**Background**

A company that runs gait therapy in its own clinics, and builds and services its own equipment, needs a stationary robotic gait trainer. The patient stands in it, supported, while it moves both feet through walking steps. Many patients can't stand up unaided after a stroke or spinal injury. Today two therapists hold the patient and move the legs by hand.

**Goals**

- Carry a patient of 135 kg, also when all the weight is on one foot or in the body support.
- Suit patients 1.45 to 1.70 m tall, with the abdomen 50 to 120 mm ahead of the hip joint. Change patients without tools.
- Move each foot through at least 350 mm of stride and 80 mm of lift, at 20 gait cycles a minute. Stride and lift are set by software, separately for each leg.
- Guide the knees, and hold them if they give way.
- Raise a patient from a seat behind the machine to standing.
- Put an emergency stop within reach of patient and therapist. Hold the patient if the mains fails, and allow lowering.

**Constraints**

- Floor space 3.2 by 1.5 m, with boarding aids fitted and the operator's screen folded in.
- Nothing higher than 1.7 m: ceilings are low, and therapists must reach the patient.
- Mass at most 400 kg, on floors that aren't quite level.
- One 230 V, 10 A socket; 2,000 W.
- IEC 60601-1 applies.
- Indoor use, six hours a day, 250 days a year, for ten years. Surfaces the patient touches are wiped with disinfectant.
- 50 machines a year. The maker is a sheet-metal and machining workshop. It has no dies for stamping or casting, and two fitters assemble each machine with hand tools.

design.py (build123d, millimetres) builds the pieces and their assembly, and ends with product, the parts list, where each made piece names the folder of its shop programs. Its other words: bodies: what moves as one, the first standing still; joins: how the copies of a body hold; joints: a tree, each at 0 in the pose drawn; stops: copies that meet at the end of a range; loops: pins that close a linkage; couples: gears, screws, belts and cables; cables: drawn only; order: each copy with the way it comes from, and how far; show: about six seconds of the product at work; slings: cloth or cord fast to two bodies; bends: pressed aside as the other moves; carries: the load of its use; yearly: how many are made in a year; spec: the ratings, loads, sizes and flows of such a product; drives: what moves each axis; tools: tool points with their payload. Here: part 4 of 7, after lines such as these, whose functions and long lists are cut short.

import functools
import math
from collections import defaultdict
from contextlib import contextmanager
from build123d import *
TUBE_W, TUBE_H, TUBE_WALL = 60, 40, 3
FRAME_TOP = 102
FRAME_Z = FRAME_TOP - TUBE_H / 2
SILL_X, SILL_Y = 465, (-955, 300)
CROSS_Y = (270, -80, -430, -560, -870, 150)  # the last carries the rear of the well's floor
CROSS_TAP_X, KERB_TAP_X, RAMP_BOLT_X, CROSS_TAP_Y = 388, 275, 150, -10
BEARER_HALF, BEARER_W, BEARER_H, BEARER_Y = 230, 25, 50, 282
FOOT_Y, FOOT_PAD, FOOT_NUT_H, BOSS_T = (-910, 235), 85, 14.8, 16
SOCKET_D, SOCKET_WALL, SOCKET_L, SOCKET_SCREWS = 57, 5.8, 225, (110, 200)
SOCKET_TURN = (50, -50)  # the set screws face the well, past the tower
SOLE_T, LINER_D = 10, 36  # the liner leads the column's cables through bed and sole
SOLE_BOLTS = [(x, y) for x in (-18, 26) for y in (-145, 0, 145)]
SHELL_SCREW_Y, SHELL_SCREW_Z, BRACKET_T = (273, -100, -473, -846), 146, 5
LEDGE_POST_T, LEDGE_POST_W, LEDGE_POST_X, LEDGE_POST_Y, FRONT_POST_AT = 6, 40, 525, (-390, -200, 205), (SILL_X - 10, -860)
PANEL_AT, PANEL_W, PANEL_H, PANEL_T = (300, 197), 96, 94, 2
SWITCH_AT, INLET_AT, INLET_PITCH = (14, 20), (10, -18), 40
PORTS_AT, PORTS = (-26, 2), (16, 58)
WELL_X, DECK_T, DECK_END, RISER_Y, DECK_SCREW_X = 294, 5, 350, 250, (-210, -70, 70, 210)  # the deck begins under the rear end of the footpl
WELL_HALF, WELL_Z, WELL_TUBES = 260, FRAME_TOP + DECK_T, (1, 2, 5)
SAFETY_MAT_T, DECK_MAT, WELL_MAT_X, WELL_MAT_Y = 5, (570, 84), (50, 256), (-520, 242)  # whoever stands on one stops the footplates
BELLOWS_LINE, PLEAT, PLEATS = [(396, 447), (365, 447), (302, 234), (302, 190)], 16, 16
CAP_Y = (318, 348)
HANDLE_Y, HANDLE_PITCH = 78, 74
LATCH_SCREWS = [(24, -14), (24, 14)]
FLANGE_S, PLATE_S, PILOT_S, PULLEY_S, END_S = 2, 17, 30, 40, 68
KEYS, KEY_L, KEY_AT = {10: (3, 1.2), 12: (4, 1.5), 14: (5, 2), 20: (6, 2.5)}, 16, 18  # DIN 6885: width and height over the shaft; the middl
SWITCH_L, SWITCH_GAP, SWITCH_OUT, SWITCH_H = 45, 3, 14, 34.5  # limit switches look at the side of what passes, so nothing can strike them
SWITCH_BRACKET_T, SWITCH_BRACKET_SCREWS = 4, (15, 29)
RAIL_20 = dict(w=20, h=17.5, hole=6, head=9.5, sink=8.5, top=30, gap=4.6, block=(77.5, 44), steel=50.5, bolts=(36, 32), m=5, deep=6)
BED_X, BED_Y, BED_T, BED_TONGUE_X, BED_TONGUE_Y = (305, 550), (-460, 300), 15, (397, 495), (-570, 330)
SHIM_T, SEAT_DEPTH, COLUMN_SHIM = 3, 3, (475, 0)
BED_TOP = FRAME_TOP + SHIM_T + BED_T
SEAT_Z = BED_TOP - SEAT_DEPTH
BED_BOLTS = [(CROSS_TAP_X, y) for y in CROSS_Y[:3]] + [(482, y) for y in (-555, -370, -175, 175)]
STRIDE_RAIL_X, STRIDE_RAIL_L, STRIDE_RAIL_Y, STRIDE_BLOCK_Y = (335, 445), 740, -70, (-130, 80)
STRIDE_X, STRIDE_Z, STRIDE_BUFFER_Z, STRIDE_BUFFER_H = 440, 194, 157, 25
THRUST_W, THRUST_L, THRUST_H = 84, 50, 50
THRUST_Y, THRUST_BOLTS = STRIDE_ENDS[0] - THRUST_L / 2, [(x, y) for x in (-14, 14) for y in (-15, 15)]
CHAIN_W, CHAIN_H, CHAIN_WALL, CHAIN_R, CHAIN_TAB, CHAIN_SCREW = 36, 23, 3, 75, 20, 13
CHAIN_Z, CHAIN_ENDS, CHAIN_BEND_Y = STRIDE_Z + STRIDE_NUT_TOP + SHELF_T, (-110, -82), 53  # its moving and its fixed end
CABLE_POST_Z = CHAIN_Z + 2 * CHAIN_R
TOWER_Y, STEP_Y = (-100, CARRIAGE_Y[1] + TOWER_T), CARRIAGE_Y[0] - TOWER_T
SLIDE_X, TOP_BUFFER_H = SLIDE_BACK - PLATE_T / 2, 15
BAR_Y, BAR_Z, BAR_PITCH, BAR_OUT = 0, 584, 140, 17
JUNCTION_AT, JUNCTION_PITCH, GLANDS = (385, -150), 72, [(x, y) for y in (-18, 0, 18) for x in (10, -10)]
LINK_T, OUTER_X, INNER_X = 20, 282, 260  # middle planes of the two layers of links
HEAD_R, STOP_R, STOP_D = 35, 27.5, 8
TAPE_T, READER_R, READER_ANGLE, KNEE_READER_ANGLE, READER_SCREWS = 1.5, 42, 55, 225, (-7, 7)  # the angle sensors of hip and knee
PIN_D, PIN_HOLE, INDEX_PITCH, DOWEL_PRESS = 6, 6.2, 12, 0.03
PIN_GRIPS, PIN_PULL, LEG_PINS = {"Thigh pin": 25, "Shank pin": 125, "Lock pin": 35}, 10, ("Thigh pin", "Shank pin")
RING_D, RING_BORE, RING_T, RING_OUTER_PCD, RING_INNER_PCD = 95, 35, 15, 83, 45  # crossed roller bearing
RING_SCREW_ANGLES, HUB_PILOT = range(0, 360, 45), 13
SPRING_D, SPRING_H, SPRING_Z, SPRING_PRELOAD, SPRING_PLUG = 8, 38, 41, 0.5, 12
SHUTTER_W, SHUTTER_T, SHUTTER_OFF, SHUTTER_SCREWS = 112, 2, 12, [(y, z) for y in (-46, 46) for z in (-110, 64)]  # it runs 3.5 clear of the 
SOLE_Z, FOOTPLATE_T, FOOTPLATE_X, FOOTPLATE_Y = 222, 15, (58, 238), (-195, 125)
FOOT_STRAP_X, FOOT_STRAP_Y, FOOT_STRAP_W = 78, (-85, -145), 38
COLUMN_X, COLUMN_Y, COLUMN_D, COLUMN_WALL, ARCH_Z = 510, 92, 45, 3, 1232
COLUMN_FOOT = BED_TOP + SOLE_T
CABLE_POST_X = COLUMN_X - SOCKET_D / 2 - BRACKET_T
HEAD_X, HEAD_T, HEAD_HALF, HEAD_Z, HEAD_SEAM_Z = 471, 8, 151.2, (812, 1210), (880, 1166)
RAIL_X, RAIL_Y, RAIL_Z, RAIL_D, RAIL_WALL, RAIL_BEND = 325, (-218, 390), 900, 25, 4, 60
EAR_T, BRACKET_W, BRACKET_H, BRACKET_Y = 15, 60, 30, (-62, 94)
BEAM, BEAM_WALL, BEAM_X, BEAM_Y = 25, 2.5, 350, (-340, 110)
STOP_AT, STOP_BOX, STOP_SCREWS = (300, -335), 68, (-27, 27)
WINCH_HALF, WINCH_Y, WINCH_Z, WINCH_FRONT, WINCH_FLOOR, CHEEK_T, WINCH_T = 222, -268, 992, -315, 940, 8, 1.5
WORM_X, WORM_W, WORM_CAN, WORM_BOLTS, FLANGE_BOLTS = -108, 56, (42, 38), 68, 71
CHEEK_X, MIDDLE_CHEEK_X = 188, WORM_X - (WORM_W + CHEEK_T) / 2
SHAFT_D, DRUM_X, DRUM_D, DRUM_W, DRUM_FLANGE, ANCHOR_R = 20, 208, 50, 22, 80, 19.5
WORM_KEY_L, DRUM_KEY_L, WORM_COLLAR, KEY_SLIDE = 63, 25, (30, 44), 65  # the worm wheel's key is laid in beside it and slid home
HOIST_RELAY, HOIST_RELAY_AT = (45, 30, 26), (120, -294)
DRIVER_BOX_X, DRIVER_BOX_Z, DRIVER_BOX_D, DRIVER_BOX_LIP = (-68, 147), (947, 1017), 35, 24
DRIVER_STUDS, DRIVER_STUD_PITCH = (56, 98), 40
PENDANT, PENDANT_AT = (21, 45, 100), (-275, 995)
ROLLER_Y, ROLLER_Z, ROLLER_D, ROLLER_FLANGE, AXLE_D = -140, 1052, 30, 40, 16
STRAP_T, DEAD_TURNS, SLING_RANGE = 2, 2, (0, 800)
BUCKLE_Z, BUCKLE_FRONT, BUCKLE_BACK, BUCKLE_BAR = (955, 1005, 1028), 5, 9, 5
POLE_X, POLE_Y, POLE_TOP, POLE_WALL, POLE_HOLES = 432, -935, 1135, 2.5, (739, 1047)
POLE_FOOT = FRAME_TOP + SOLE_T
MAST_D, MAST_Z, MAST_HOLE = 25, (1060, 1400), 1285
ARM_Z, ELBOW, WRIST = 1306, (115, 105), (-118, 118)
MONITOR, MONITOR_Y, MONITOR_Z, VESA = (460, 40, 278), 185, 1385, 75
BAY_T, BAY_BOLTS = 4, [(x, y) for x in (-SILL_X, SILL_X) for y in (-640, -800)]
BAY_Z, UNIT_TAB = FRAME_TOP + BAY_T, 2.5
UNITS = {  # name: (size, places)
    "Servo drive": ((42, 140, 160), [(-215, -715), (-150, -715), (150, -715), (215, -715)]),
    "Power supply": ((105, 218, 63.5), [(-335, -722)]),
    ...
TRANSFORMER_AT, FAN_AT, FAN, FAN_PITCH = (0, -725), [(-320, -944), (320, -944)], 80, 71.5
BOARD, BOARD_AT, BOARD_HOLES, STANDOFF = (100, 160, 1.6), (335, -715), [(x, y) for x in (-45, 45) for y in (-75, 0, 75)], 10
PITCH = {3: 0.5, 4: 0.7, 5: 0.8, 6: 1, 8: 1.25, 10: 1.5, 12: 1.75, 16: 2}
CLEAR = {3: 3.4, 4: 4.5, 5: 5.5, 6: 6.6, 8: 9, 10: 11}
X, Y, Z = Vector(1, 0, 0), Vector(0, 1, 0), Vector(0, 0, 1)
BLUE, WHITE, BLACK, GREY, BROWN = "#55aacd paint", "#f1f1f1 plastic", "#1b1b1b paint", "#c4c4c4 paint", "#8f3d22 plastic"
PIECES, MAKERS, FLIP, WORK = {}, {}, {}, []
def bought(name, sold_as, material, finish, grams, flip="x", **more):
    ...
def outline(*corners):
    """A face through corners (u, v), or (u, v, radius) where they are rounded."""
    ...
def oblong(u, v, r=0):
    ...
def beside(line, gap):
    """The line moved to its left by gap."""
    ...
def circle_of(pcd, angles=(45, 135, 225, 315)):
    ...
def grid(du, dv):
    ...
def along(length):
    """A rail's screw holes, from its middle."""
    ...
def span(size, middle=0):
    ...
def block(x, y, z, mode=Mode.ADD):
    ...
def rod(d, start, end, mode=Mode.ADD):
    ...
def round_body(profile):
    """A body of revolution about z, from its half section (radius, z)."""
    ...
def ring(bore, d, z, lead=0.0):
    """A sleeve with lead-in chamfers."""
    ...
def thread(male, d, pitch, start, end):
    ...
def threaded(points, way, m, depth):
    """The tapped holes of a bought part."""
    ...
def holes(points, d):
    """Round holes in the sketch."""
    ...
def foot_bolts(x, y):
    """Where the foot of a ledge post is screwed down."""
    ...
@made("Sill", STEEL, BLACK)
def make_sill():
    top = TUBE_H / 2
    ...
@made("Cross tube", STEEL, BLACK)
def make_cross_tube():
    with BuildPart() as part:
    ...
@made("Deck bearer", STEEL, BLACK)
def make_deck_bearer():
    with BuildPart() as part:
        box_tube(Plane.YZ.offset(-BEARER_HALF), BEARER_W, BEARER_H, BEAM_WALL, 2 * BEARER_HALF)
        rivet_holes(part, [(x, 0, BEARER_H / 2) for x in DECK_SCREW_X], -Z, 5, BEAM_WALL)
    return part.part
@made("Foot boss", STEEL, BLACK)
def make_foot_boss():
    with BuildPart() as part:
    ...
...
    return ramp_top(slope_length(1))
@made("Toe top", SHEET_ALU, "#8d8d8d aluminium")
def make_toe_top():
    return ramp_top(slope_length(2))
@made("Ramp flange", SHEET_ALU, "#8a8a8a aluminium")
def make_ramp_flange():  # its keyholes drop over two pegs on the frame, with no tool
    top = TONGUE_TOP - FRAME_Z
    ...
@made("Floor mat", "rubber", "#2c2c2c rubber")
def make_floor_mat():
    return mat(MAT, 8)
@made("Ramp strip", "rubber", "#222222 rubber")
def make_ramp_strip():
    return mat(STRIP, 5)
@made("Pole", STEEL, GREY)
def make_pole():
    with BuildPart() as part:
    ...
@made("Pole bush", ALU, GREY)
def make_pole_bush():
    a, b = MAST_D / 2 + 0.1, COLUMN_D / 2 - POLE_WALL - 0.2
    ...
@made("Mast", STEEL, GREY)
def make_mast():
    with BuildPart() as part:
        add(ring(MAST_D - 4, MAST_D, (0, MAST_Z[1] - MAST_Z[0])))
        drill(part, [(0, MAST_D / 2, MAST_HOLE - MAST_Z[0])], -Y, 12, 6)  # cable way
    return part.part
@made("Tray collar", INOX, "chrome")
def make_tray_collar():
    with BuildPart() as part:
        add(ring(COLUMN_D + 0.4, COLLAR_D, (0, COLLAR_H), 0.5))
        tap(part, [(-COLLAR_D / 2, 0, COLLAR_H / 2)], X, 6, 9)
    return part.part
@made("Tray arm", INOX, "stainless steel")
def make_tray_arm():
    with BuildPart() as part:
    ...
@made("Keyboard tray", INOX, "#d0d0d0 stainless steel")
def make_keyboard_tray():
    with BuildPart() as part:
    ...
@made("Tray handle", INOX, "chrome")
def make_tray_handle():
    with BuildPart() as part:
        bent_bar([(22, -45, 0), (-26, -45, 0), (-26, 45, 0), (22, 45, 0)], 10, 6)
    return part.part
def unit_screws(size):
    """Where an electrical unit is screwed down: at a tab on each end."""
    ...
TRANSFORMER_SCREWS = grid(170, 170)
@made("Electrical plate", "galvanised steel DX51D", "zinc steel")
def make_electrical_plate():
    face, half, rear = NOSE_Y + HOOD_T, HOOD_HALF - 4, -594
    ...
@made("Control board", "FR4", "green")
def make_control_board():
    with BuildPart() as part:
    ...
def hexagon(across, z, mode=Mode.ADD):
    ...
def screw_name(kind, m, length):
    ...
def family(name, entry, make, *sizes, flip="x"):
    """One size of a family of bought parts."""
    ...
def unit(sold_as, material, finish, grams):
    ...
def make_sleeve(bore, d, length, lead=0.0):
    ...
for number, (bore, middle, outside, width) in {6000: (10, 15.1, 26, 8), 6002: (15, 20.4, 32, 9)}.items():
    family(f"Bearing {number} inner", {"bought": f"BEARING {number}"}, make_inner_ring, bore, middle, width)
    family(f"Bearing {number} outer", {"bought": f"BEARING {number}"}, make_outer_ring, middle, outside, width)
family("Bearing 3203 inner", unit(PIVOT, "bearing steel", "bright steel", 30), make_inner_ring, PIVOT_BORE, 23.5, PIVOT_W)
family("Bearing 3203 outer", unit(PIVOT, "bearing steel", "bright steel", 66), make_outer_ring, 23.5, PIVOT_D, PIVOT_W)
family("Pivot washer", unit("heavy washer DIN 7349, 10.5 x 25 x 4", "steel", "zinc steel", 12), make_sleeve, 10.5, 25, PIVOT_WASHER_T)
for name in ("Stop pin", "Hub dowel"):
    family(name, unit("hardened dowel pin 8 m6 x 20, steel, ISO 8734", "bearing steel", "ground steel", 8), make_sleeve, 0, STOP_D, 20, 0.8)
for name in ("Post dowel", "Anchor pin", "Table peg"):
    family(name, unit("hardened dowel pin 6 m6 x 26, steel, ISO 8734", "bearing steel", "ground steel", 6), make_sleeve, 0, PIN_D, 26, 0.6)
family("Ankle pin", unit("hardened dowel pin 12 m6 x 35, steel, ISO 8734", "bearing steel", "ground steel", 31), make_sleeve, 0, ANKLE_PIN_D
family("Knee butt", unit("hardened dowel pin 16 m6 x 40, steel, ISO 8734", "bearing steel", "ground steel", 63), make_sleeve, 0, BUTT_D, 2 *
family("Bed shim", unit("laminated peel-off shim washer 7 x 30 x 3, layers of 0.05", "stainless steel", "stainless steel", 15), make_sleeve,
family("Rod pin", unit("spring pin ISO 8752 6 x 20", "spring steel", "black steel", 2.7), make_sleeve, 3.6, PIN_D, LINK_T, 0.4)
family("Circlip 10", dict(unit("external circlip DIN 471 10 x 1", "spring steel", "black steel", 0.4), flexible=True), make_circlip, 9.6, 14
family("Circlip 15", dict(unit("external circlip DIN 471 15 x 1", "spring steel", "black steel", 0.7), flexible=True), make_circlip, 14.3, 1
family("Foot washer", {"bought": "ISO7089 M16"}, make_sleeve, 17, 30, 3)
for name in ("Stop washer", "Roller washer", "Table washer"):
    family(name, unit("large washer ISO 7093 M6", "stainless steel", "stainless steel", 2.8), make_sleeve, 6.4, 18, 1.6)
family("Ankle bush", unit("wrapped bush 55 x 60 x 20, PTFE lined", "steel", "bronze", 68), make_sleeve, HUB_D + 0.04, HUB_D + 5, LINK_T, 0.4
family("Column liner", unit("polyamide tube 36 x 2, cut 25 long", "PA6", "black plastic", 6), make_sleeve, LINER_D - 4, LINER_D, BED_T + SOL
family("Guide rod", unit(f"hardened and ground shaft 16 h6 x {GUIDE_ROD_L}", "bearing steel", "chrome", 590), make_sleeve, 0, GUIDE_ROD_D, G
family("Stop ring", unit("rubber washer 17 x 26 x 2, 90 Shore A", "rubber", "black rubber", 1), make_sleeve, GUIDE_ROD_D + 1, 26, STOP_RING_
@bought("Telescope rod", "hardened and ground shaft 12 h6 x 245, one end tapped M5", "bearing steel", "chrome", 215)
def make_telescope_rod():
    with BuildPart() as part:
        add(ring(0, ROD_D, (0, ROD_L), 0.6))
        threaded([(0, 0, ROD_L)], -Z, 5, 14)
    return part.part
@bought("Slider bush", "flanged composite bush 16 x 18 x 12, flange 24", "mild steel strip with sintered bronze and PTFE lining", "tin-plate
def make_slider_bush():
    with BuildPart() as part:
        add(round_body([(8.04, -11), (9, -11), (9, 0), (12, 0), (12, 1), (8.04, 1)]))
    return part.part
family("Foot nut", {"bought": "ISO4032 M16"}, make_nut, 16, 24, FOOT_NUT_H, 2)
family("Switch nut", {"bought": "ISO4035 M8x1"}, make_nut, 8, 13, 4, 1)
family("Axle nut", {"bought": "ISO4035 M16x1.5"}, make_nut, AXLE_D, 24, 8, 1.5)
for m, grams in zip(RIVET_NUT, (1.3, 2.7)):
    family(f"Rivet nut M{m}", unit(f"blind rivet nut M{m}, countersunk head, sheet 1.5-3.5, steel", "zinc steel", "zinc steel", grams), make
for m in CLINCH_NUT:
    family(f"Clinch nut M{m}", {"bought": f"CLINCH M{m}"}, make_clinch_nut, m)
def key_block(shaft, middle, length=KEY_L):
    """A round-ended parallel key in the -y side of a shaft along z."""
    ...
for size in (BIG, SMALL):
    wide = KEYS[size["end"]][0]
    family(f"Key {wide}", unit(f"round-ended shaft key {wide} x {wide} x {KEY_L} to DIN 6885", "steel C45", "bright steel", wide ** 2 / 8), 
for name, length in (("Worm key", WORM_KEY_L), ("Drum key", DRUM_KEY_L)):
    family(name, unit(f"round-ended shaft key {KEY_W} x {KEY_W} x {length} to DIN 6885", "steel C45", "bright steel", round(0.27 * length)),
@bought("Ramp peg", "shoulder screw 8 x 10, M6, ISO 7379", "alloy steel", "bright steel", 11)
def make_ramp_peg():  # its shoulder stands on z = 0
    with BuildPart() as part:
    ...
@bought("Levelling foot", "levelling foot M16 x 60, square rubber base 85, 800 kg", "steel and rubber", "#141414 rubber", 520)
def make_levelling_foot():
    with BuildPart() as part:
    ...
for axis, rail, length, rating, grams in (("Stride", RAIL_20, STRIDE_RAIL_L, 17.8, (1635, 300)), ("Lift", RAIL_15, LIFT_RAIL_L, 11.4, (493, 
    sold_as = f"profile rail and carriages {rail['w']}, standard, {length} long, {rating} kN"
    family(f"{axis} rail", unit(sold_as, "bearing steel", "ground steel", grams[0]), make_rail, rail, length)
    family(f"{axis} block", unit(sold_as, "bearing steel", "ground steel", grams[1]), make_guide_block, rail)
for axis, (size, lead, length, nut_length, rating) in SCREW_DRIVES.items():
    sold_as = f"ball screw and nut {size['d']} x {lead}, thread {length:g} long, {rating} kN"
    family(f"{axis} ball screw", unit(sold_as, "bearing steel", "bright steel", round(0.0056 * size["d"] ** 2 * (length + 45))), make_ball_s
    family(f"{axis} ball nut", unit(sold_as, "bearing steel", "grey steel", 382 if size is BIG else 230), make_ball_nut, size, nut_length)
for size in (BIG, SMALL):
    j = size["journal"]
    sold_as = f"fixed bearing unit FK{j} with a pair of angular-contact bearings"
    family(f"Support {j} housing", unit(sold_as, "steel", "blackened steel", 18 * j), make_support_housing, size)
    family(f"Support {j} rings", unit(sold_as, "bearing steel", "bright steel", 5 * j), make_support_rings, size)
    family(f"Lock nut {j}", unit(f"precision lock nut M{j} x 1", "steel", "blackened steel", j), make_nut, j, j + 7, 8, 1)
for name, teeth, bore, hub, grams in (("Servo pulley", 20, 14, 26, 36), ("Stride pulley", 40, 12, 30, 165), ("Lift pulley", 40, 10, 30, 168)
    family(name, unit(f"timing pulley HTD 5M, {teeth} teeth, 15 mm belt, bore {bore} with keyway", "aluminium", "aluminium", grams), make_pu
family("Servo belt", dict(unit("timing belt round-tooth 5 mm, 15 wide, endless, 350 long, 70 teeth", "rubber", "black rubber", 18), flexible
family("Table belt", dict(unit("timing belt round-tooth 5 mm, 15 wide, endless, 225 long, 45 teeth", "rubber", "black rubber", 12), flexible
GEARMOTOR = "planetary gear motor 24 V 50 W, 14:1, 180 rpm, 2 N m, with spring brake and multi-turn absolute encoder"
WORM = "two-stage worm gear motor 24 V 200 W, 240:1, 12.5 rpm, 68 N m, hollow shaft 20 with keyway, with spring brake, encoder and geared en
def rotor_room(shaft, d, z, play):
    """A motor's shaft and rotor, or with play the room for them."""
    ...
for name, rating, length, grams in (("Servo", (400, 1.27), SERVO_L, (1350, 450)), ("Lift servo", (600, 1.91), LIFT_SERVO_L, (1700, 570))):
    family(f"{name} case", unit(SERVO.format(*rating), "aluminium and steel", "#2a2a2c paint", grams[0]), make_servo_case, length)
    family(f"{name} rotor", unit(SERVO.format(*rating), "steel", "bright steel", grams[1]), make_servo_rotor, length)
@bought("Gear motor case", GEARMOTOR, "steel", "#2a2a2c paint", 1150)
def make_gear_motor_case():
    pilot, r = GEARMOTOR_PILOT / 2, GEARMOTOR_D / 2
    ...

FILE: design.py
@bought("Gear motor output", GEARMOTOR, "steel", "bright steel", 110)
def make_gear_motor_output():
    with BuildPart() as part:
        add(rotor_room((10, END_S - PLATE_S), 24, (12, 30), 0))
        block(span(20), (4, 5), (PLATE_S - END_S, PLATE_S - END_S + 9), Mode.SUBTRACT)
        add(key_block(10, PLATE_S - END_S + KEY_AT))
    return part.part

@bought("Worm motor case", WORM, "aluminium and steel", "#1e1e20 paint", 3500)
def make_worm_motor_case():
    with BuildPart() as part:
        with BuildSketch(Plane.YZ):
            add(oblong(span(82), (-42, 55), 10))
        extrude(amount=WORM_W / 2, both=True)
        rod(60, (-WORM_W / 2, *WORM_CAN), (WORM_W / 2, *WORM_CAN))  # first stage
        rod(63, (WORM_W / 2, *WORM_CAN), (WORM_W / 2 + 140, *WORM_CAN))
        rod(32.1, (-WORM_W, 0, 0), (WORM_W, 0, 0), Mode.SUBTRACT)
        rod(48.1, (-8.05, 0, 0), (8.05, 0, 0), Mode.SUBTRACT)
        threaded([(-WORM_W / 2, y, 0) for y in span(WORM_BOLTS)], X, 6, 11)
    return part.part


@bought("Worm wheel", WORM, "bronze", "bronze", 380)
def make_worm_wheel():
    start, end = WORM_COLLAR
    with BuildPart() as part:
        rod(32, (1 - WORM_W / 2, 0, 0), (start, 0, 0))
        rod(40, (start, 0, 0), (end, 0, 0))
        rod(48, (-8, 0, 0), (8, 0, 0))
        rod(SHAFT_D + 0.04, (-WORM_W, 0, 0), (WORM_W, 0, 0), Mode.SUBTRACT)
        block(span(2 * WORM_W), span(KEY_W + 0.02), (0, KEY_TOP + 0.3), Mode.SUBTRACT)
        threaded([((start + end) / 2, 0, 20)], -Z, 5, 20 - KEY_TOP)
    return part.part


@bought("Roller axle", "load measuring pin 16 mm, 3 kN, threaded M16 x 1.5, amplified output", "stainless steel", "stainless steel", 80)
def make_roller_axle():  # it tells the sling driver how hard its strap pulls
    r, journal, seat_at = AXLE_D / 2, ROLLER_L + 0.5, AXLE_END - CHEEK_X - CHEEK_T / 2
    end = seat_at + CHEEK_T + 10
    with BuildPart() as part:
        add(round_body([(0, 0), (r - 0.5, 0), (r, 0.5), (r, journal), (r + 3, journal), (r + 3, seat_at), (r, seat_at), (r, end - 1), (r - 1, end), (0, end)]))
        threaded([(0, 0, 0)], Z, 6, 13)
        thread(True, AXLE_D, 1.5, (0, 0, seat_at + CHEEK_T - 3), (0, 0, end))
    return part.part


FLANGE_UNIT, FLANGE_T, FLANGE_GRUB = "light oval flanged bearing unit KFL004, shaft 20, bolts 71 apart", 8, 19.5


@bought("Flange bearing housing", FLANGE_UNIT, "zinc alloy", "zinc", 130)
def make_flange_bearing_housing():
    with BuildPart() as part:
        with BuildSketch():
            add(outline((0, -52, 9), (33, 0, 26), (0, 52, 9), (-33, 0, 26)))
            holes([(0, y) for y in span(FLANGE_BOLTS)], 10)
        extrude(amount=FLANGE_T)
        rod(48, (0, 0, 0), (0, 0, 16))
        rod(28.1, (0, 0, 0), (0, 0, 16), Mode.SUBTRACT)
        rod(34.1, (0, 0, 3.95), (0, 0, 12.05), Mode.SUBTRACT)
    return part.part


@bought("Flange bearing ring", FLANGE_UNIT, "bearing steel", "bright steel", 55)
def make_flange_bearing_ring():
    with BuildPart() as part:
        add(ring(SHAFT_D, 28, (1, 22.5)))
        add(ring(SHAFT_D, 34, (4, 12)))
        threaded([(0, 14, FLANGE_GRUB)], -Y, 4, 5)
    return part.part


CROSSED = "bolted crossed roller bearing 35 x 95 x 15, static 22.3 kN"


@bought("Ankle bearing outer", CROSSED, "bearing steel", "ground steel", 370)
def make_ankle_bearing_outer():
    with BuildPart() as part:
        add(round_body([(31.05, 0), (RING_D / 2, 0), (RING_D / 2, RING_T - 0.5), (31.05, RING_T - 0.5), (31.05, 11.05), (34.6, 7.5), (31.05, 3.95)]))
        with Locations([(x, y, RING_T - 0.5) for x, y in circle_of(RING_OUTER_PCD, RING_SCREW_ANGLES)]):
            CounterBoreHole(CLEAR[4] / 2, 4, 4.5)
    return part.part


@bought("Ankle bearing inner", CROSSED, "bearing steel", "ground steel", 250)
def make_ankle_bearing_inner():
    with BuildPart() as part:
        add(round_body([(RING_BORE / 2, 0.5), (31, 0.5), (31, 4), (34.5, 7.5), (31, 11), (31, RING_T), (RING_BORE / 2, RING_T)]))
        threaded([(x, y, RING_T) for x, y in circle_of(RING_INNER_PCD, RING_SCREW_ANGLES)], -Z, 4, RING_T - 0.5)
    return part.part


def make_buffer(d, high, m, stud=10):
    with BuildPart() as part:
        add(round_body([(0, -stud), (m / 2, -stud), (m / 2, 0), (d / 2, 0), (d / 2, high - 2), (d / 2 - 2, high), (0, high)]))
        thread(True, m, PITCH[m], (0, 0, 0), (0, 0, -stud))
    return part.part


family("Stride buffer", unit("rubber buffer 20 x 25 M8, one stud", "rubber", "black rubber", 16), make_buffer, 20, STRIDE_BUFFER_H, 8)
family("Top buffer", unit("rubber buffer 15 x 15 M4, one stud", "rubber", "black rubber", 6), make_buffer, 15, TOP_BUFFER_H, 4)
family("Ankle spring", unit("polyurethane spring rod 8 x 38, 80 Shore A, 33 N/mm", "polyurethane rubber", "#a8341f rubber", 2.3), make_sleeve, 0, SPRING_D, SPRING_H)


@bought("Limit switch", "inductive proximity switch M8 x 1, 45 long, 6 mm on all metals, 24 V PNP NC", "brass", "nickel", 20)
def make_limit_switch():  # its face is at z = 0
    with BuildPart() as part:
        rod(8, (0, 0, 0), (0, 0, -SWITCH_L))
        thread(True, 8, 1, (0, 0, -4), (0, 0, -SWITCH_L))
    return part.part


def make_reader():  # its y points away from the pivot
    with BuildPart() as part:
        block(span(LINK_T), span(10), span(24))
        for z in READER_SCREWS:
            rod(CLEAR[3], (-LINK_T / 2, 0, z), (LINK_T / 2, 0, z), Mode.SUBTRACT)
    return part.part


def make_tape():
    with BuildPart() as part:
        with BuildSketch(Plane.YZ):
            Circle(HEAD_R + TAPE_T)
            Circle(HEAD_R, mode=Mode.SUBTRACT)
            add(oblong(span(3 * HEAD_R), (-2 * HEAD_R, 0)), mode=Mode.SUBTRACT)
        extrude(amount=5, both=True)
    return part.part


for name, outputs in (("Hip", "bus output"), ("Knee", "bus output and a limit contact")):
    family(f"{name} reader", unit(f"magnetic angle sensor for a 70 mm hub, read head and tape, 24 V, {outputs}", "aluminium", "#2a2a2c paint", 15), make_reader)
    family(f"{name} tape", unit("self-adhesive magnetic scale tape 10 x 1.5, for the angle sensor", "rubber", "#202020 rubber", 6), make_tape)


def make_clamp_lever(m, stud, length, collar, foot, hub, high, tip):
    with BuildPart() as part:
        add(round_body([(0, -stud), (0.4 * m, -stud), (m / 2, 0.1 * m - stud), (m / 2, 0), (collar / 2, 0), (collar / 2, foot), (hub / 2, foot), (0.45 * hub, high), (0, high)]))
        with BuildSketch(Plane.XZ):
            add(outline((0, 0.5 * high), (length, tip - m, 2), (length, tip, 2), (0, high - 1)))
        extrude(amount=0.3 * hub, both=True)
        thread(True, m, PITCH[m], (0, 0, 0), (0, 0, -stud))
    return part.part


family("Pad lever", unit("adjustable clamping lever M8 x 20, lever 78 mm, zinc", "steel and zinc", BROWN, 130), make_clamp_lever, 8, 20, 78, 16, 8, 22, 31, 47, flip="y")
family("Clamp lever", unit("adjustable clamping lever M6 x 12, lever 45 mm, zinc", "steel and zinc", "chrome", 36), make_clamp_lever, 6, 12, 45, 10, 4, 14, 20, 30, flip="y")
family("Table lever", unit("adjustable clamping lever M6 x 40, lever 45 mm, zinc", "steel and zinc", BLACK, 42), make_clamp_lever, 6, 40, 45, 10, 4, 14, 20, 30, flip="y")


@bought("Wing screw", "wing screw DIN 316 M6 x 12", "stainless steel", "stainless steel", 11)
def make_wing_screw():
    with BuildPart() as part:
        add(round_body([(0, -12), (2.4, -12), (3, -11.4), (3, 0), (6, 0), (5, 7), (0, 7)]))
        with BuildSketch(Plane.YZ):
            add(outline((5, 1), (16, 7, 4), (16, 16, 4), (8, 16, 3), (3, 6), (-3, 6), (-8, 16, 3), (-16, 16, 4), (-16, 7, 4), (-5, 1)))
        extrude(amount=1.25, both=True)
        thread(True, 6, PITCH[6], (0, 0, 0), (0, 0, -12))
    return part.part


def make_lock_pin(grip):  # its balls are drawn pressed in
    r, tip = PIN_D / 2 - 0.02, grip + 7
    with BuildPart() as part:
        add(round_body([(0, -tip), (r - 0.9, -tip), (r, 0.9 - tip), (r, 0), (6, 0), (6, 7), (10, 10, 1.5), (10, 19, 3), (3, 19), (3, 22), (0, 22)]))
    return part.part


for (name, grip), grams in zip(PIN_GRIPS.items(), (17, 38, 19)):
    family(name, unit(f"ball lock pin 6 x {grip}, round knob, stainless, 16 kN double shear", "stainless steel 304", BROWN, grams), make_lock_pin, grip)


@bought("Chain bracket", "end bracket of a cable chain 36 x 23, bend radius 75, 535 long", "PA6", "#1b1b1b plastic", 12)
def make_chain_bracket():  # the links between the two brackets are listed with the cables
    with BuildPart() as part:
        with BuildSketch(Plane.XZ):
            add(oblong(span(CHAIN_W), (0, CHAIN_H), 1))
            add(oblong(span(CHAIN_W - 2 * CHAIN_WALL), (CHAIN_WALL, CHAIN_H - CHAIN_WALL), 1), mode=Mode.SUBTRACT)
        extrude(amount=-CHAIN_TAB)
        with BuildSketch():
            add(oblong(span(CHAIN_W), (-CHAIN_TAB, 0)))
            holes([(x, -CHAIN_TAB / 2) for x in span(2 * CHAIN_SCREW)], CLEAR[4])
        extrude(amount=CHAIN_WALL)
    return part.part


@bought("Foot strap", "strap of coated webbing 38 x 600 x 2, with roller buckle", "fabric", "#1a1a1a fabric", 80, flip="y")
def make_foot_strap():  # through a slot, round the plate's outer edge and over the shoe; its buckle and overlap are left out
    left, right = FOOT_STRAP_X + 6, FOOTPLATE_X[1]
    def loop(grow):
        return outline((left - grow, -FOOTPLATE_T - grow), (right + grow, -FOOTPLATE_T - grow), (right + grow, 45 + grow, 40 + grow), (left - grow, 45 + grow, 40 + grow))
    with BuildPart() as part:
        with BuildSketch(Plane.XZ):
            add(loop(2))
            add(loop(0), mode=Mode.SUBTRACT)
        extrude(amount=FOOT_STRAP_W / 2, both=True)
    return part.part


BUCKLE = "quick-release harness buckle with tongue and a tail of 20 mm coated webbing, 9 kN"


@bought("Sling buckle", BUCKLE, "steel", "#1b1b1b paint", 70)
def make_sling_buckle():  # one press lets the patient go
    with BuildPart() as part:
        with BuildSketch(Plane.XZ.offset(-BUCKLE_BACK)):
            add(oblong(span(26), BUCKLE_Z[:2], 4))
            add(oblong(span(21), span(4, BUCKLE_Z[0] + BUCKLE_BAR + 2), 1.5), mode=Mode.SUBTRACT)
        extrude(amount=BUCKLE_BACK + BUCKLE_FRONT)
        block(span(14), span(3), (BUCKLE_Z[1] - 20, BUCKLE_Z[1]), Mode.SUBTRACT)
    return part.part


@bought("Buckle tail", BUCKLE, "fabric", "#1a1a1a fabric", 3)
def make_buckle_tail():  # looped through the buckle's eye, and sewn to the sling
    (front, back), (low, high), t = (-BUCKLE_FRONT, BUCKLE_BACK), (BUCKLE_Z[0], BUCKLE_Z[0] + BUCKLE_BAR), STRAP_T
    with BuildPart() as part:
        with BuildSketch(Plane.YZ):
            add(oblong((front - t, back + t), (low - t, high + t), t))
            add(oblong((back, back + t), (low, BUCKLE_Z[1])))
            add(oblong((front, back), (low, high)), mode=Mode.SUBTRACT)
        extrude(amount=9, both=True)
    return part.part


@bought("Strap tongue", BUCKLE, "steel", "chrome", 20)
def make_strap_tongue():  # the strap is sewn through its eye
    with BuildPart() as part:
        with BuildSketch(Plane.XZ):
            add(oblong(span(26), BUCKLE_Z[1:], 4))
            add(oblong(span(14), span(40, BUCKLE_Z[1])))
            add(oblong(span(21), span(4, BUCKLE_Z[2] - 8), 1.5), mode=Mode.SUBTRACT)
        extrude(amount=1.5, both=True)
    return part.part


@bought("Pendant", "hand pendant 24 V with up, down and reset keys and a magnet in its back", "ABS", "#262626 plastic", 130, flip="y")
def make_pendant():
    with BuildPart() as part:
        with BuildSketch(Plane.YZ):
            RectangleRounded(*PENDANT[1:], 10)
        extrude(amount=PENDANT[0])
        fillet(part.edges().group_by(Axis.X)[-1], 3)
        for z in (-25, 0, 25):
            rod(16, (PENDANT[0], 0, z), (PENDANT[0] + 1.5, 0, z))
    return part.part


def make_insert(m, d, length, cutting=0):
    with BuildPart() as part:
        add(ring(m, d, (-length, 0)))
        thread(False, m, PITCH[m], (0, 0, 0), (0, 0, -length))
        if cutting:
            thread(True, d, -cutting, (0, 0, 0), (0, 0, -length))
    return part.part


family("Pad insert", {"bought": "INSERT M8x10"}, make_insert, 8, 9, 10)
family("Table insert", unit("screw-in insert for wood M6 x 12, outside thread 10", "zinc alloy", "zinc", 2.5), make_insert, 6, 10, 12, 2.5)


def make_bellows(length, pleats):
    def section(k):
        depth = PLEAT * (k % 2 == 0)
        return Plane.XZ.offset(-length * k / (2 * pleats)) * Wire.make_polygon(beside(BELLOWS_LINE, depth) + beside(BELLOWS_LINE, depth + 1.5)[::-1])
    with BuildPart() as part:
        add(Solid.make_loft([Pos(0, -length / 2) * section(k) for k in range(2 * pleats + 1)], ruled=True))
    return part.part


for name, ends, grams in (("Front bellows", (BULKHEAD_Y, STEP_Y), 350), ("Rear bellows", (TOWER_Y[1], CAP_Y[1]), 330)):  # at full stride they are pulled to 86 % of their cloth at most
    entry = unit(f"pleated way cover of coated cloth, {PLEATS} pleats, with hook-and-loop end frames", "fabric", "#141414 fabric", grams)
    family(name, dict(entry, flexible=True), make_bellows, ends[1] - ends[0], PLEATS, flip="y")

STOP, STOP_SEAM, STOP_H = "emergency stop station 68 x 68, 32 mm head, 3 NC", 31, 53


@bought("Stop box base", STOP, "ABS", "#202020 plastic", 75)
def make_stop_box_base():
    with BuildPart() as part:
        with BuildSketch():
            RectangleRounded(STOP_BOX, STOP_BOX, 5)
            holes([(0, 0)], 12)
        extrude(amount=STOP_SEAM)
        block(span(60), span(42), (3, STOP_SEAM), Mode.SUBTRACT)
        threaded([(0, y, 0) for y in STOP_SCREWS], Z, 4, 12)
    return part.part


@bought("Stop box lid", STOP, "ABS", "#e3c52b plastic", 40)
def make_stop_box_lid():
    with BuildPart() as part:
        with BuildSketch(Plane.XY.offset(STOP_SEAM)):
            RectangleRounded(STOP_BOX, STOP_BOX, 5)
        extrude(amount=STOP_H - STOP_SEAM)
        fillet(part.edges().group_by(Axis.Z)[-1], 2.5)
    return part.part


@bought("Stop collar", STOP, "PA6", "#202020 plastic", 14)
def make_stop_collar():
    with BuildPart() as part:
        rod(28, (0, 0, STOP_H), (0, 0, STOP_H + 14))
    return part.part


@bought("Stop button", STOP, "PA6", "#b3261e plastic", 12)
def make_stop_button():
    with BuildPart() as part:
        add(Pos(0, 0, STOP_H + 14) * round_body([(0, 0), (10, 0), (10, 5), (16, 6), (16, 12, 2.5), (0, 14)]))
    return part.part


@bought("Sling driver", "hoist driver 24 V 15 A with brake output, bus, pendant and load pin inputs, and a backup battery for emergency lowering, in a flanged case", "sheet steel", BLACK, 1100)
def make_sling_driver():
    with BuildPart() as part:
        block(DRIVER_BOX_X, (-DRIVER_BOX_D, 0), DRIVER_BOX_Z)
        block((DRIVER_BOX_X[0] - DRIVER_BOX_LIP, DRIVER_BOX_X[1] + DRIVER_BOX_LIP), (-2, 0), DRIVER_BOX_Z)
        for x, z in driver_box_screws():
            rod(CLEAR[3], (x, -2, z), (x, 0, z), Mode.SUBTRACT)
        for x in DRIVER_STUDS:  # the heads of its own screws
            for z in span(DRIVER_STUD_PITCH, sum(DRIVER_BOX_Z) / 2):
                rod(5.5, (x, -DRIVER_BOX_D, z), (x, -DRIVER_BOX_D - 1.5, z))
    return part.part


@bought("Boarding handle", "bridge handle 74 mm, tapped M5", "PA6", BROWN, 35)
def make_boarding_handle():
    w = HANDLE_PITCH / 2
    with BuildPart() as part:
        with BuildSketch(Plane.XZ):
            add(outline((w + 4, 0), (w - 2, 42, 9), (2 - w, 42, 9), (-w - 4, 0), (14 - w, 0), (14 - w, 30, 5), (w - 14, 30, 5), (w - 14, 0)))
        extrude(amount=9, both=True)
        threaded([(x, 0, 0) for x in span(HANDLE_PITCH - 14)], Z, 5, 10)
    return part.part


@bought("Bar handle", "bar handle 12 x 154, posts 140 apart, tapped M4", "stainless steel", "chrome", 160, flip="y")
def make_bar_handle():
    with BuildPart() as part:
        rod(12, (BAR_OUT, 0, -BAR_PITCH / 2), (BAR_OUT, 0, BAR_PITCH / 2))
        for z in span(BAR_PITCH):
            extrude(Plane.XY.offset(z) * outline((0, -8), (BAR_OUT + 8, -8, 8), (BAR_OUT + 8, 8, 8), (0, 8)), amount=7, both=True)
        threaded([(0, 0, z) for z in span(BAR_PITCH)], X, 4, 9)
    return part.part


LATCH = "butterfly latch with keeper, 70 x 46"


def latch_leaf(s):
    block((0, 2), sorted((s * 1, s * 35)), span(46))
    for y, z in LATCH_SCREWS:
        rod(CLEAR[4], (0, s * y, z), (2, s * y, z), Mode.SUBTRACT)


@bought("Latch", LATCH, "steel", "chrome", 70, flip="z")
def make_latch():
    with BuildPart() as part:
        latch_leaf(-1)
        block((2, 7), (-18, -2), span(26))
        block((7, 9), (-18, 14), span(26))
        block((3, 9), (12, 14), span(26))  # hook
        rod(22, (9, -8, 0), (12, -8, 0))
        block((12, 22), span(3, -8), span(36))  # wing
    return part.part


@bought("Latch keeper", LATCH, "steel", "chrome", 25, flip="z")
def make_latch_keeper():
    with BuildPart() as part:
        latch_leaf(1)
        block((2, 7), (9, 12), span(26))
    return part.part


ARM = "monitor arm for a 25 mm pole, two friction joints, VESA 75"


def arm_link(start, end, z):
    reach = Vector(end) - Vector(start)
    extrude(Plane((*start, z[0]), x_dir=reach, z_dir=Z) * oblong((-14, reach.length + 14), span(28), 13), amount=z[1] - z[0])


@bought("Arm collar", ARM, "aluminium", "chrome", 90)
def make_arm_collar():
    with BuildPart() as part:
        add(ring(MAST_D, 37, (0, 48), 0.5))
        threaded([(-18.5, 0, 24)], X, 6, 7)
    return part.part


@bought("Arm root", ARM, "aluminium", BLACK, 260)
def make_arm_root():
    with BuildPart() as part:
        arm_link((0, 0), ELBOW, (0, 36))
        rod(37, (0, 0, 0), (0, 0, 36), Mode.SUBTRACT)
        rod(12, (*ELBOW, 36), (*ELBOW, 62))
        rod(18, (*ELBOW, 62), (*ELBOW, 65))
    return part.part


@bought("Arm link", ARM, "aluminium", "aluminium", 330)
def make_arm_link():
    with BuildPart() as part:
        arm_link(ELBOW, WRIST, (36, 65))
        rod(12.04, (*ELBOW, 36), (*ELBOW, 62), Mode.SUBTRACT)
        rod(18.2, (*ELBOW, 62), (*ELBOW, 65), Mode.SUBTRACT)
        rod(12, (*WRIST, 65), (*WRIST, 90))
        rod(26, (*WRIST, 90), (*WRIST, 94))
    return part.part


@bought("Arm head", ARM, "aluminium", BLACK, 240)
def make_arm_head():
    z = MONITOR_Z - ARM_Z
    with BuildPart() as part:
        arm_link(WRIST, (WRIST[0], MONITOR_Y - 15), (65, 90))
        block(span(VESA + 22, WRIST[0]), (MONITOR_Y - 4, MONITOR_Y), span(VESA + 22, z))
        rod(12.04, (*WRIST, 65), (*WRIST, 90), Mode.SUBTRACT)
        for x, dz in grid(VESA, VESA):
            rod(CLEAR[4], (WRIST[0] + x, MONITOR_Y - 4, z + dz), (WRIST[0] + x, MONITOR_Y, z + dz), Mode.SUBTRACT)
    return part.part


@bought("Monitor", "touch monitor 19.5 inch, 24 V 30 W, VESA 75", "ABS and glass", "#2e2e2d plastic", 3600)
def make_monitor():
    with BuildPart() as part:
        with BuildSketch(Plane.XZ):
            RectangleRounded(MONITOR[0], MONITOR[2], 16)
        extrude(amount=-MONITOR[1])
        fillet(part.edges().group_by(Axis.Y)[0], 6)
        block(span(MONITOR[0] - 28), (MONITOR[1] - 1.5, MONITOR[1]), span(MONITOR[2] - 34), Mode.SUBTRACT)
        threaded([(x, 0, z) for x, z in grid(VESA, VESA)], Y, 4, 9)
    return part.part


@bought("Keyboard", "cordless keyboard with wipe-clean cover", "ABS", "#303030 plastic", 600)
def make_keyboard():
    with BuildPart() as part:
        with BuildSketch():
            RectangleRounded(420, 160, 5)
        extrude(amount=18)
        fillet(part.edges().group_by(Axis.Z)[-1], 2)
    return part.part


@bought("Mouse", "cordless mouse", "ABS", "#262626 plastic", 90)
def make_mouse():
    with BuildPart() as part:
        with BuildSketch():
            SlotOverall(105, 58, rotation=90)
        extrude(amount=38)
        fillet(part.edges().group_by(Axis.Z)[-1], 24)
    return part.part


def make_tube_plug(size, corner, wall, head, crown):  # its ribs are drawn as they lie, bent in the tube
    def section(inset, z):
        w, h = (side - 2 * inset for side in size)
        return Plane.XY.offset(z) * (Face(Wire.make_circle(w / 2)) if corner is None else oblong(span(w), span(h), max(corner - inset, 0.5)))
    with BuildPart() as part:
        extrude(section(0, 0), amount=head)
        fillet(part.edges().group_by(Axis.Z)[-1], crown)
        extrude(section(wall + 1.2, 0), amount=-13)
        for k in range(1, 5):
            extrude(section(wall - 0.04, -2.8 * k), amount=0.9)
        extrude(section(wall + 2.8, 0), amount=-13, mode=Mode.SUBTRACT)
    return part.part


family("Mast plug", unit("domed tube end plug, for tube dia. 25 x 1-2.5", "polyethylene", "#202020 plastic", 4), make_tube_plug, (MAST_D, MAST_D), None, 2, 10, 8)
family("Rail plug", unit("domed tube end plug, for tube dia. 25 x 3-4", "polyethylene", "#202020 plastic", 4), make_tube_plug, (RAIL_D, RAIL_D), None, RAIL_WALL, 10, 8)  # leads the back bar on
family("Beam plug", unit("tube end plug or cap, plug for tube 25 x 25 x 1-2.5", "polyethylene", "#202020 plastic", 3.7), make_tube_plug, (BEAM, BEAM), 1.6 * BEAM_WALL, BEAM_WALL, 4, 1.6)
family("Bracket plug", unit("tube end plug or cap, plug for tube 60 x 30 x 1-3", "polyethylene", "#b8b8b8 plastic", 9), make_tube_plug, (BRACKET_W, BRACKET_H), 1.6 * TUBE_WALL, TUBE_WALL, 4, 1.6)


def make_electrical_unit(size):
    with BuildPart() as part:
        block(span(size[0]), span(size[1]), (0, size[2]))
        for x, y in unit_screws(size):
            block(span(18, x), span(18, y), (0, UNIT_TAB))
            rod(CLEAR[4], (x, y, 0), (x, y, UNIT_TAB), Mode.SUBTRACT)
        block(span(0.6 * min(size[0], 60)), span(0.7 * size[1]), (size[2], size[2] + 8))  # its row of plugs
    return part.part


for name, (sold_as, material, finish, grams) in {
    "Servo drive": ("AC servo drive 230 V 750 W, 4.2 A rated, 8.5 A peak, with safe torque off, limit switch inputs and brake output", "aluminium", "#3a3d40 plastic", 1100),
    "Power supply": ("enclosed medical power supply 24 V 600 W, 25 A", "aluminium", "aluminium", 1570),
    "Motion controller": ("fanless panel computer with EtherCAT motion controller, 24 V 40 W", "aluminium", "#2a2a2c paint", 1500),
    "Safety relay": ("two-channel safety relay 24 V with manual reset, contactor feedback and a second zone for safety mats", "PA6", "#e3c52b plastic", 200),
    "Contactor": ("contactor, four poles and a mirror contact, 230 V 25 A, coil 24 V", "PA6", "#77797c plastic", 380),
    "Circuit breaker": ("two-pole circuit breaker 230 V C10", "PA6", "#d8d8d4 plastic", 230),
    "Fuse block": ("fuse block 24 V, six ways: 15, 10, 4, 4, 1 and 1 A", "PA6", "#77797c plastic", 150),
    "Mains filter": ("medical mains EMI filter module 250 V 10 A, with terminals", "sheet steel", "zinc steel", 220),
}.items():
    family(name, unit(sold_as, material, finish, grams), make_electrical_unit, UNITS[name][0])
family("Hoist relay", unit("force-guided DC power relay, two poles in series and one for the brake, 24 V 20 A, coil 24 V", "PA6", "#77797c plastic", 70), make_electrical_unit, HOIST_RELAY)


def make_safety_mat(size):
    with BuildPart() as part:
        with BuildSketch():
            RectangleRounded(*size, 8)
        extrude(amount=SAFETY_MAT_T)
    return part.part


for name, size in (("Deck mat", DECK_MAT), ("Well mat", [high - low for low, high in (WELL_MAT_X, WELL_MAT_Y)])):
    sold_as = f"pressure-sensitive safety mat {size[0]} x {size[1]} x {SAFETY_MAT_T}, ISO 13856-1, four-wire, self-adhesive"
    family(name, unit(sold_as, "rubber", "#2c2c2c rubber", round(size[0] * size[1] * SAFETY_MAT_T * 0.0012)), make_safety_mat, size)


@bought("Transformer", "medical toroidal isolation transformer 230 V 2000 VA, potted, with inrush limiter and thermal fuse", "steel and copper", "#202020 plastic", 15500)
def make_transformer():
    with BuildPart() as part:
        with BuildSketch():
            RectangleRounded(192, 192, 8)
            holes(TRANSFORMER_SCREWS, CLEAR[4])
        extrude(amount=2)
        add(round_body([(30, 2), (95, 2), (95, 100, 18), (30, 100, 18)]))
    return part.part


@bought("Fan", "axial fan 80 x 80 x 25, 24 V 2 W, with finger guard", "PBT", "#202020 plastic", 90)
def make_fan():
    with BuildPart() as part:
        with BuildSketch():
            RectangleRounded(FAN, FAN, 4)
            holes(grid(FAN_PITCH, FAN_PITCH), CLEAR[4])
            holes([(0, 0)], FAN - 4)
            Circle(16)
            with PolarLocations(0, 7):
                Rectangle(FAN / 2 - 1, 3, align=(Align.MIN, Align.CENTER))
        extrude(amount=25)
    return part.part


@bought("Junction box", "terminal box 56 x 44 x 30 with flanges and six cable glands", "ABS", "#77797c plastic", 60)
def make_junction_box():
    with BuildPart() as part:
        with BuildSketch():
            RectangleRounded(20, JUNCTION_PITCH + 12, 4)
            holes([(0, y) for y in span(JUNCTION_PITCH)], CLEAR[4])
        extrude(amount=2)
        block(span(44), span(56), (0, 30))
        for x, y in GLANDS:
            add(Pos(x, y, 30) * round_body([(4, 0), (7.5, 0), (7.5, 14, 3), (4, 14)]))
    return part.part


@bought("Earth lug", "ring terminal M4 with toothed lock washer, for the earth wire", "copper", "nickel", 2)
def make_earth_lug():
    with BuildPart() as part:
        add(ring(4.3, 9, (0, 1.5)))
        block(span(4), (-16, -4), (0, 1.5))
        block(span(4), (-16, -9), (0, 4))
    return part.part


def make_grommet(hole, bore, groove):
    a, b, w = bore / 2, hole / 2, groove / 2
    with BuildPart() as part:
        add(round_body([(a, -w - 1.5), (b + 1, -w - 1.5), (b + 1, -w), (b, -w), (b, w), (b + 1, w), (b + 1, w + 1.5), (a, w + 1.5)]))
    return part.part


family("Tube grommet", unit("open cable grommet for a 16 mm hole, groove 5", "rubber", "black rubber", 1), make_grommet, 16, 13, 5.2)
family("Plate grommet", unit("open cable grommet for a 16 mm hole, groove 8", "rubber", "black rubber", 1), make_grommet, 16, 13, HEAD_T)
family("Bay grommet", unit("open cable grommet for a 16 mm hole, groove 4", "rubber", "black rubber", 1), make_grommet, 16, 13, BAY_T)


def make_standoff(length):
    with BuildPart() as part:
        hexagon(5.5, (0, length))
        rod(3, (0, 0, 0), (0, 0, -5))
        threaded([(0, 0, length)], -Z, 3, 7)
        thread(True, 3, 0.5, (0, 0, 0), (0, 0, -5))
    return part.part


for name, length in (("Board standoff", STANDOFF), ("Shutter standoff", SHUTTER_OFF)):
    family(name, unit(f"hexagon standoff M3 x {length}, male and female", "brass", "nickel", length / 5), make_standoff, length)


@bought("Service ports", "isolated data port strip, one RJ45 and two USB-A sockets, snap-in", "PA6", "#2a2a2c plastic", 30)
def make_service_ports():
    (w, h), catch = PORTS, PORTS[1] / 2 + 0.7
    with BuildPart() as part:
        block(span(w + 4), (-2, 0), span(h + 4))
        block(span(w), (0, 22), span(h))
        with BuildSketch(Plane.YZ):
            with Locations((PANEL_T + 0.05, 0)):  # its two catches
                Polygon((0, -catch), (6, 1 - catch), (6, catch - 1), (0, catch), align=None)
        extrude(amount=5, both=True)
        for z, high in ((19, 13), (-5, 6), (-20, 6)):
            block(span(12.5), (-2, 10), span(high, z), Mode.SUBTRACT)
    return part.part


@bought("Mains switch", "illuminated two-pole mains rocker switch 230 V 16 A, snap-in", "PA6", "#1f7a3c plastic", 14)
def make_mains_switch():
    with BuildPart() as part:
        block(span(25), (-2, 0), span(31))
        block(span(22), (0, 24), span(28.5))
        with BuildSketch(Plane.YZ):
            Polygon((-2, -11), (-2, 11), (-8, 11), (-4, 0), (-3, -11), align=None)
            with Locations((PANEL_T + 0.05, 0)):  # its two catches
                Polygon((0, -14.9), (6, -14), (6, 14), (0, 14.9), align=None)
        extrude(amount=8, both=True)
    return part.part


@bought("Mains inlet", "IEC appliance inlet C14, 10 A, with fuse, screwed", "PA6", "#151515 plastic", 18)
def make_mains_inlet():
    with BuildPart() as part:
        with BuildSketch(Plane.XZ):
            RectangleRounded(31, 36, 2)
            SlotOverall(50, 11)
            holes([(x, 0) for x in span(INLET_PITCH)], CLEAR[3])
        extrude(amount=3)
        with BuildSketch(Plane.XZ):
            RectangleRounded(27, 31.5, 2)
        extrude(amount=-26)
        block(span(23), (-3, 14), span(16, 5), Mode.SUBTRACT)
    return part.part


@bought("Mains plug", "mains cord with IEC C13 plug, 3 x 1 mm2, 10 A", "PVC", "#151515 plastic", 45)
def make_mains_plug():
    with BuildPart() as part:
        block(span(23), (-3, 14), span(16, 5))
        with BuildSketch(Plane.XZ.offset(3)):
            with Locations((0, 5)):
                RectangleRounded(25, 19, 4)
        with BuildSketch(Plane.XZ.offset(32)):
            with Locations((0, 5)):
                RectangleRounded(12, 12, 5)
        loft()
    return part.part


# ======================================================================== Assembly
PLACES, BODIES, JOINS, STEPS = defaultdict(list), defaultdict(list), [], [[]]
JOINTS, STOPS, LOOPS, COUPLES, DRIVES, SLINGS, BENDS = [], [], [], [], [], [], []
SIDES = {1: "right", -1: "left"}
NOW = {"side": 1, "frame": Location(), "body": "base"}
COPY = {}  # copies that later steps refer to
BELT_ON = {"in_place": "wound"}  # an endless belt is slipped over its pulleys while the motor is loose
# Screws in the drives and leg linkages, the legs' pivots and all set screws go in with medium thread locker; no join lists it


@contextmanager
def using(**settings):
    """Sets the side, the frame of reference or the body for what follows."""
    before = dict(NOW)
    NOW.update(settings)
    yield
    NOW.update(before)


def both_sides(build):
    for side in SIDES:
        with using(side=side):
            build()


def own(name):
    return f"{SIDES[NOW['side']]} {name}"


def at(x=0, y=0, z=0, up=Z, across=None):
    """A place; up and across are the piece's own z and x."""
    return Location(Plane((x, y, z), z_dir=up, x_dir=across or (X if abs(up.X) < 0.5 else Y)))


def point(*p):
    v = (NOW["frame"] * Pos(*p)).position
    return [round(c, 3) for c in (NOW["side"] * v.X, v.Y, v.Z)]


def heading(way):
    v = (NOW["frame"] * Pos(way)).position - NOW["frame"].position
    return [round(c, 5) for c in (NOW["side"] * v.X, v.Y, v.Z)]

def put(name, place=Location(), body=None):
    """Places a copy. On the left it is turned about its own plane of symmetry."""
    place = NOW["frame"] * place
    if NOW["side"] < 0:
        plane, flip = Plane(place), lambda v, axis="": Vector(-v.X, v.Y, v.Z) * (-1 if FLIP[name] == axis else 1)
        place = Location(Plane(flip(plane.origin), x_dir=flip(plane.x_dir, "x"), z_dir=flip(plane.z_dir, "z")))
    PLACES[name].append(place)
    copy = f"{name}-{len(PLACES[name])}"
    BODIES[body or NOW["body"]].append(copy)
    return copy


def step(copies, way=Z, travel=60, **more):
    STEPS[-1].append({"put": list(copies), **(more or {"from": heading(way), "travel": travel})})
    return copies


def moves(*vectors):
    """A way in of several straight moves, from the place outward."""
    return {"path": [[round(c * v.length, 3) for c in heading(v.normalized())] for v in vectors]}


def fit(name, place=Location(), way=Z, travel=60, body=None, **joins):
    """Places a copy as the next step. weld=, glue=, press= name what it is joined to."""
    copy, = step([put(name, place, body)], way, travel)
    for kind, others in joins.items():
        JOINS.extend([copy, other, kind] for other in ([others] if isinstance(others, str) else others))
    return copy


def screws(kind, m, length, points, way, body=None, travel=None):
    """Screws with their heads at these points, driven this way."""
    name = screw_name(f"{kind} screw", m, length)
    return step([put(name, at(*p, up=-way), body) for p in points], -way, travel or length + 5)


def set_screws(m, length, tips, way, travel=None):
    return screws("Set", m, length, [Vector(p) - way * length for p in tips], way, travel=travel)


@contextmanager
def group(name, way=Z, travel=100, **more):
    """What is built on the bench, and then goes in as one."""
    STEPS.append([])
    yield
    steps = STEPS.pop()
    STEPS[-1].append({"group": name, "steps": steps})
    step([f"@{name}"], way, travel, **more)


def joint(name, kind, on, moves, where, axis, limits=None, **more):
    """Hinges about x turn alike on both sides."""
    JOINTS.append({"name": name, "type": kind, "on": on, "moves": moves, "at": point(*where), "axis": list(axis) if kind == "hinge" and abs(axis.X) == 1 else heading(axis),
                   **({"range": list(limits)} if limits else {}), **more})


def fitted(table, but=""):
    """Both linkages set for a patient, with the table so high; but leaves out a joint of this side."""
    settings = {f"{side} {name}": value for side in SIDES.values() for name, value in (("stride", 0), ("lift", 0), ("thigh length", 7 * INDEX_PITCH), ("shank length", 12 * INDEX_PITCH))}
    return {name: value for name, value in {**settings, "table": table}.items() if name != own(but)}


def stop(name, value, *copies):
    STOPS.append({"joint": name, "at": value, "between": list(copies)})


def rivet_nuts(m, points, way, tube):
    for p in points:
        fit(f"Rivet nut M{m}", at(*p, up=-way), -way, 15, crimp=tube)


def clinch_nuts(m, points, up, sheet):
    for p in points:
        fit(f"Clinch nut M{m}", at(*p, up=up), up, 10, press=sheet)


def limit_switch(face, way, wall, side=1):
    """A switch that looks this way, screwed through a wall. Its lock nut lies at the point wall, before (1) or behind it (-1)."""
    fit("Limit switch", at(*face, up=way), way)
    fit("Switch nut", at(*wall, up=way * side), way * side, 45)


def bracket_switch(place):
    """A switch on its bracket; it looks along -x."""
    with using(frame=place):
        fit("Switch bracket", travel=20)
        screws("Cap", 5, 12, [(x, 0, SWITCH_BRACKET_T) for x in SWITCH_BRACKET_SCREWS], -Z)
        step([put("Limit switch", at(-SWITCH_OUT, 0, SWITCH_H, -X))], X, 25)
        fit("Switch nut", at(0, 0, SWITCH_H, -X), -X, 15)


def lock_pin(name, on, place):
    """A ball lock pin, drawn out by hand before the setting that it holds is changed."""
    body, travel = own(name.lower()), PIN_GRIPS[name] + PIN_PULL
    with using(frame=place):
        joint(body, "slide", on, body, (0, 0, 0), Z, (0, travel), comes_out=True)
        return fit(name, travel=travel, body=body)


def drawn(*names, out=True):
    """These pins of both sides, drawn out or put back."""
    return {f"{side} {name.lower()}": (PIN_GRIPS[name] + PIN_PULL) * out for side in SIDES.values() for name in names}


def earth_lug(place, length=6):
    with using(frame=NOW["frame"] * place):
        fit("Earth lug")
        screws("Button", 4, length, [(0, 0, 1.5)], -Z)


def bearing(number, place, way, inner, outer):
    return step([put(f"Bearing {number} inner", place, inner), put(f"Bearing {number} outer", place, outer)], way, 30)


# ---- Frame
def frame():
    sills = [fit("Sill", at(SILL_X, 0, FRAME_Z))]
    tubes = [fit("Cross tube", at(0, y, FRAME_Z), weld=sills) for y in CROSS_Y]
    sills.append(fit("Sill", at(-SILL_X, 0, FRAME_Z), -X, weld=tubes))
    for side, sill in zip(SIDES, sills):
        with using(side=side):
            COPY[own("sill")] = sill
            for y in SHELL_SCREW_Y:
                fit("Shell bracket", at(SILL_X + TUBE_W / 2, y, SHELL_SCREW_Z), X, weld=sill)
            for y in FOOT_Y:
                fit("Foot boss", at(SILL_X, y, FRAME_TOP - TUBE_H), -Z, weld=sill)
    sole = fit("Pole sole", at(POLE_X, POLE_Y, FRAME_TOP), weld=sills[0])
    fit("Socket", at(POLE_X, POLE_Y, POLE_FOOT), weld=sole)
    COPY["cross tubes"], COPY["bearer"] = tubes, fit("Deck bearer", at(0, BEARER_Y, FRAME_TOP + BEARER_H / 2), weld=tubes[0])


def frame_fittings():  # once the frame is welded and coated
    tubes, under = COPY["cross tubes"], FRAME_TOP - TUBE_H - BOSS_T
    rivet_nuts(6, [(x, y, FRAME_TOP) for x, y in BED_BOLTS[3:] + BAY_BOLTS[2:] + foot_bolts(*FRONT_POST_AT)], -Z, COPY[own("sill")])
    for y, tube in zip(CROSS_Y[:3], tubes):
        rivet_nuts(6, [(x, y, FRAME_TOP) for x in (CROSS_TAP_X, KERB_TAP_X)], -Z, tube)
    for k in (3, *WELL_TUBES):
        rivet_nuts(6, [(RAMP_BOLT_X, CROSS_Y[k] + CROSS_TAP_Y, FRAME_TOP)], -Z, tubes[k])
    rivet_nuts(6, [(RAMP_BOLT_X, CROSS_Y[0] + TUBE_W / 2, FRAME_Z)], -Y, tubes[0])
    COPY[own("ramp peg")] = fit("Ramp peg", at(RAMP_BOLT_X, CROSS_Y[0] + TUBE_W / 2, FRAME_Z, Y), Y, 20)
    rivet_nuts(5, [(x, BEARER_Y, FRAME_TOP + BEARER_H) for x in DECK_SCREW_X[2:]], -Z, COPY["bearer"])
    for y in FOOT_Y:
        with group(own(f"foot at {y}"), -Z):
            fit("Levelling foot", at(SILL_X, y, 0))
            fit("Foot nut", at(SILL_X, y, under - 3 - FOOT_NUT_H))
            fit("Foot washer", at(SILL_X, y, under - 3))


def socket_place(y):
    return Pos(COLUMN_X, y, COLUMN_FOOT) * Rot(0, 0, SOCKET_TURN[y > 0])


def socket_screws(place):
    with using(frame=place):
        set_screws(6, 6, [(-COLUMN_D / 2, 0, z) for z in SOCKET_SCREWS], X, 250)


def guideway(axis, rail, length, places, stations, body):
    """Two rails, screwed down, and their four blocks."""
    for place in places:
        with using(frame=place):
            fit(f"{axis} rail")
            screws("Cap", rail["m"], 20, [(x, 0, rail["h"] - rail["sink"]) for x in along(length)], -Z)
            for x in stations:
                fit(f"{axis} block", at(x), X, length, body)


def bed():
    step([put("Bed shim", at(x, y, FRAME_TOP)) for x, y in BED_BOLTS])  # peeled or added to until the bed lies level and untwisted
    fit("Bed shim", at(*COLUMN_SHIM, FRAME_TOP), glue=COPY[own("sill")])
    fit("Rail bed", at(z=BED_TOP - BED_T / 2))
    screws("Cap", 6, 30, [(x, y, BED_TOP) for x, y in BED_BOLTS], -Z)
    guideway("Stride", RAIL_20, STRIDE_RAIL_L, [at(x, STRIDE_RAIL_Y, SEAT_Z, across=Y) for x in STRIDE_RAIL_X], [y - STRIDE_RAIL_Y for y in STRIDE_BLOCK_Y], own("carriage"))
    fit("Thrust block", at(STRIDE_X, THRUST_Y, SEAT_Z))
    screws("Cap", 8, 50, [(STRIDE_X + x, THRUST_Y + y, SEAT_Z + THRUST_H - 8.5) for x, y in THRUST_BOLTS], -Z)


def sockets():
    with group(own("sockets")):
        sole = fit("Column sole", at(COLUMN_X, 0, BED_TOP + SOLE_T / 2))
        tubes = [fit("Socket", socket_place(y), weld=sole) for y in span(2 * COLUMN_Y)]
        fit("Cable post", at(CABLE_POST_X, -COLUMN_Y, CABLE_POST_Z), -X, weld=tubes[0])
    screws("Cap", 8, 20, [(COLUMN_X + x, y, COLUMN_FOOT) for x, y in SOLE_BOLTS], -Z)
    fit("Column liner", at(COLUMN_X, COLUMN_Y, BED_TOP - BED_T), Z, 260, press=sole)
    for body, y, z in zip((own("carriage"), "base"), CHAIN_ENDS, (CHAIN_Z, CABLE_POST_Z)):
        fit("Chain bracket", at(STRIDE_X, y, z), body=body)
        screws("Button", 4, 8, [(x, y - CHAIN_TAB / 2, z + CHAIN_WALL) for x in span(2 * CHAIN_SCREW, STRIDE_X)], -Z, body)
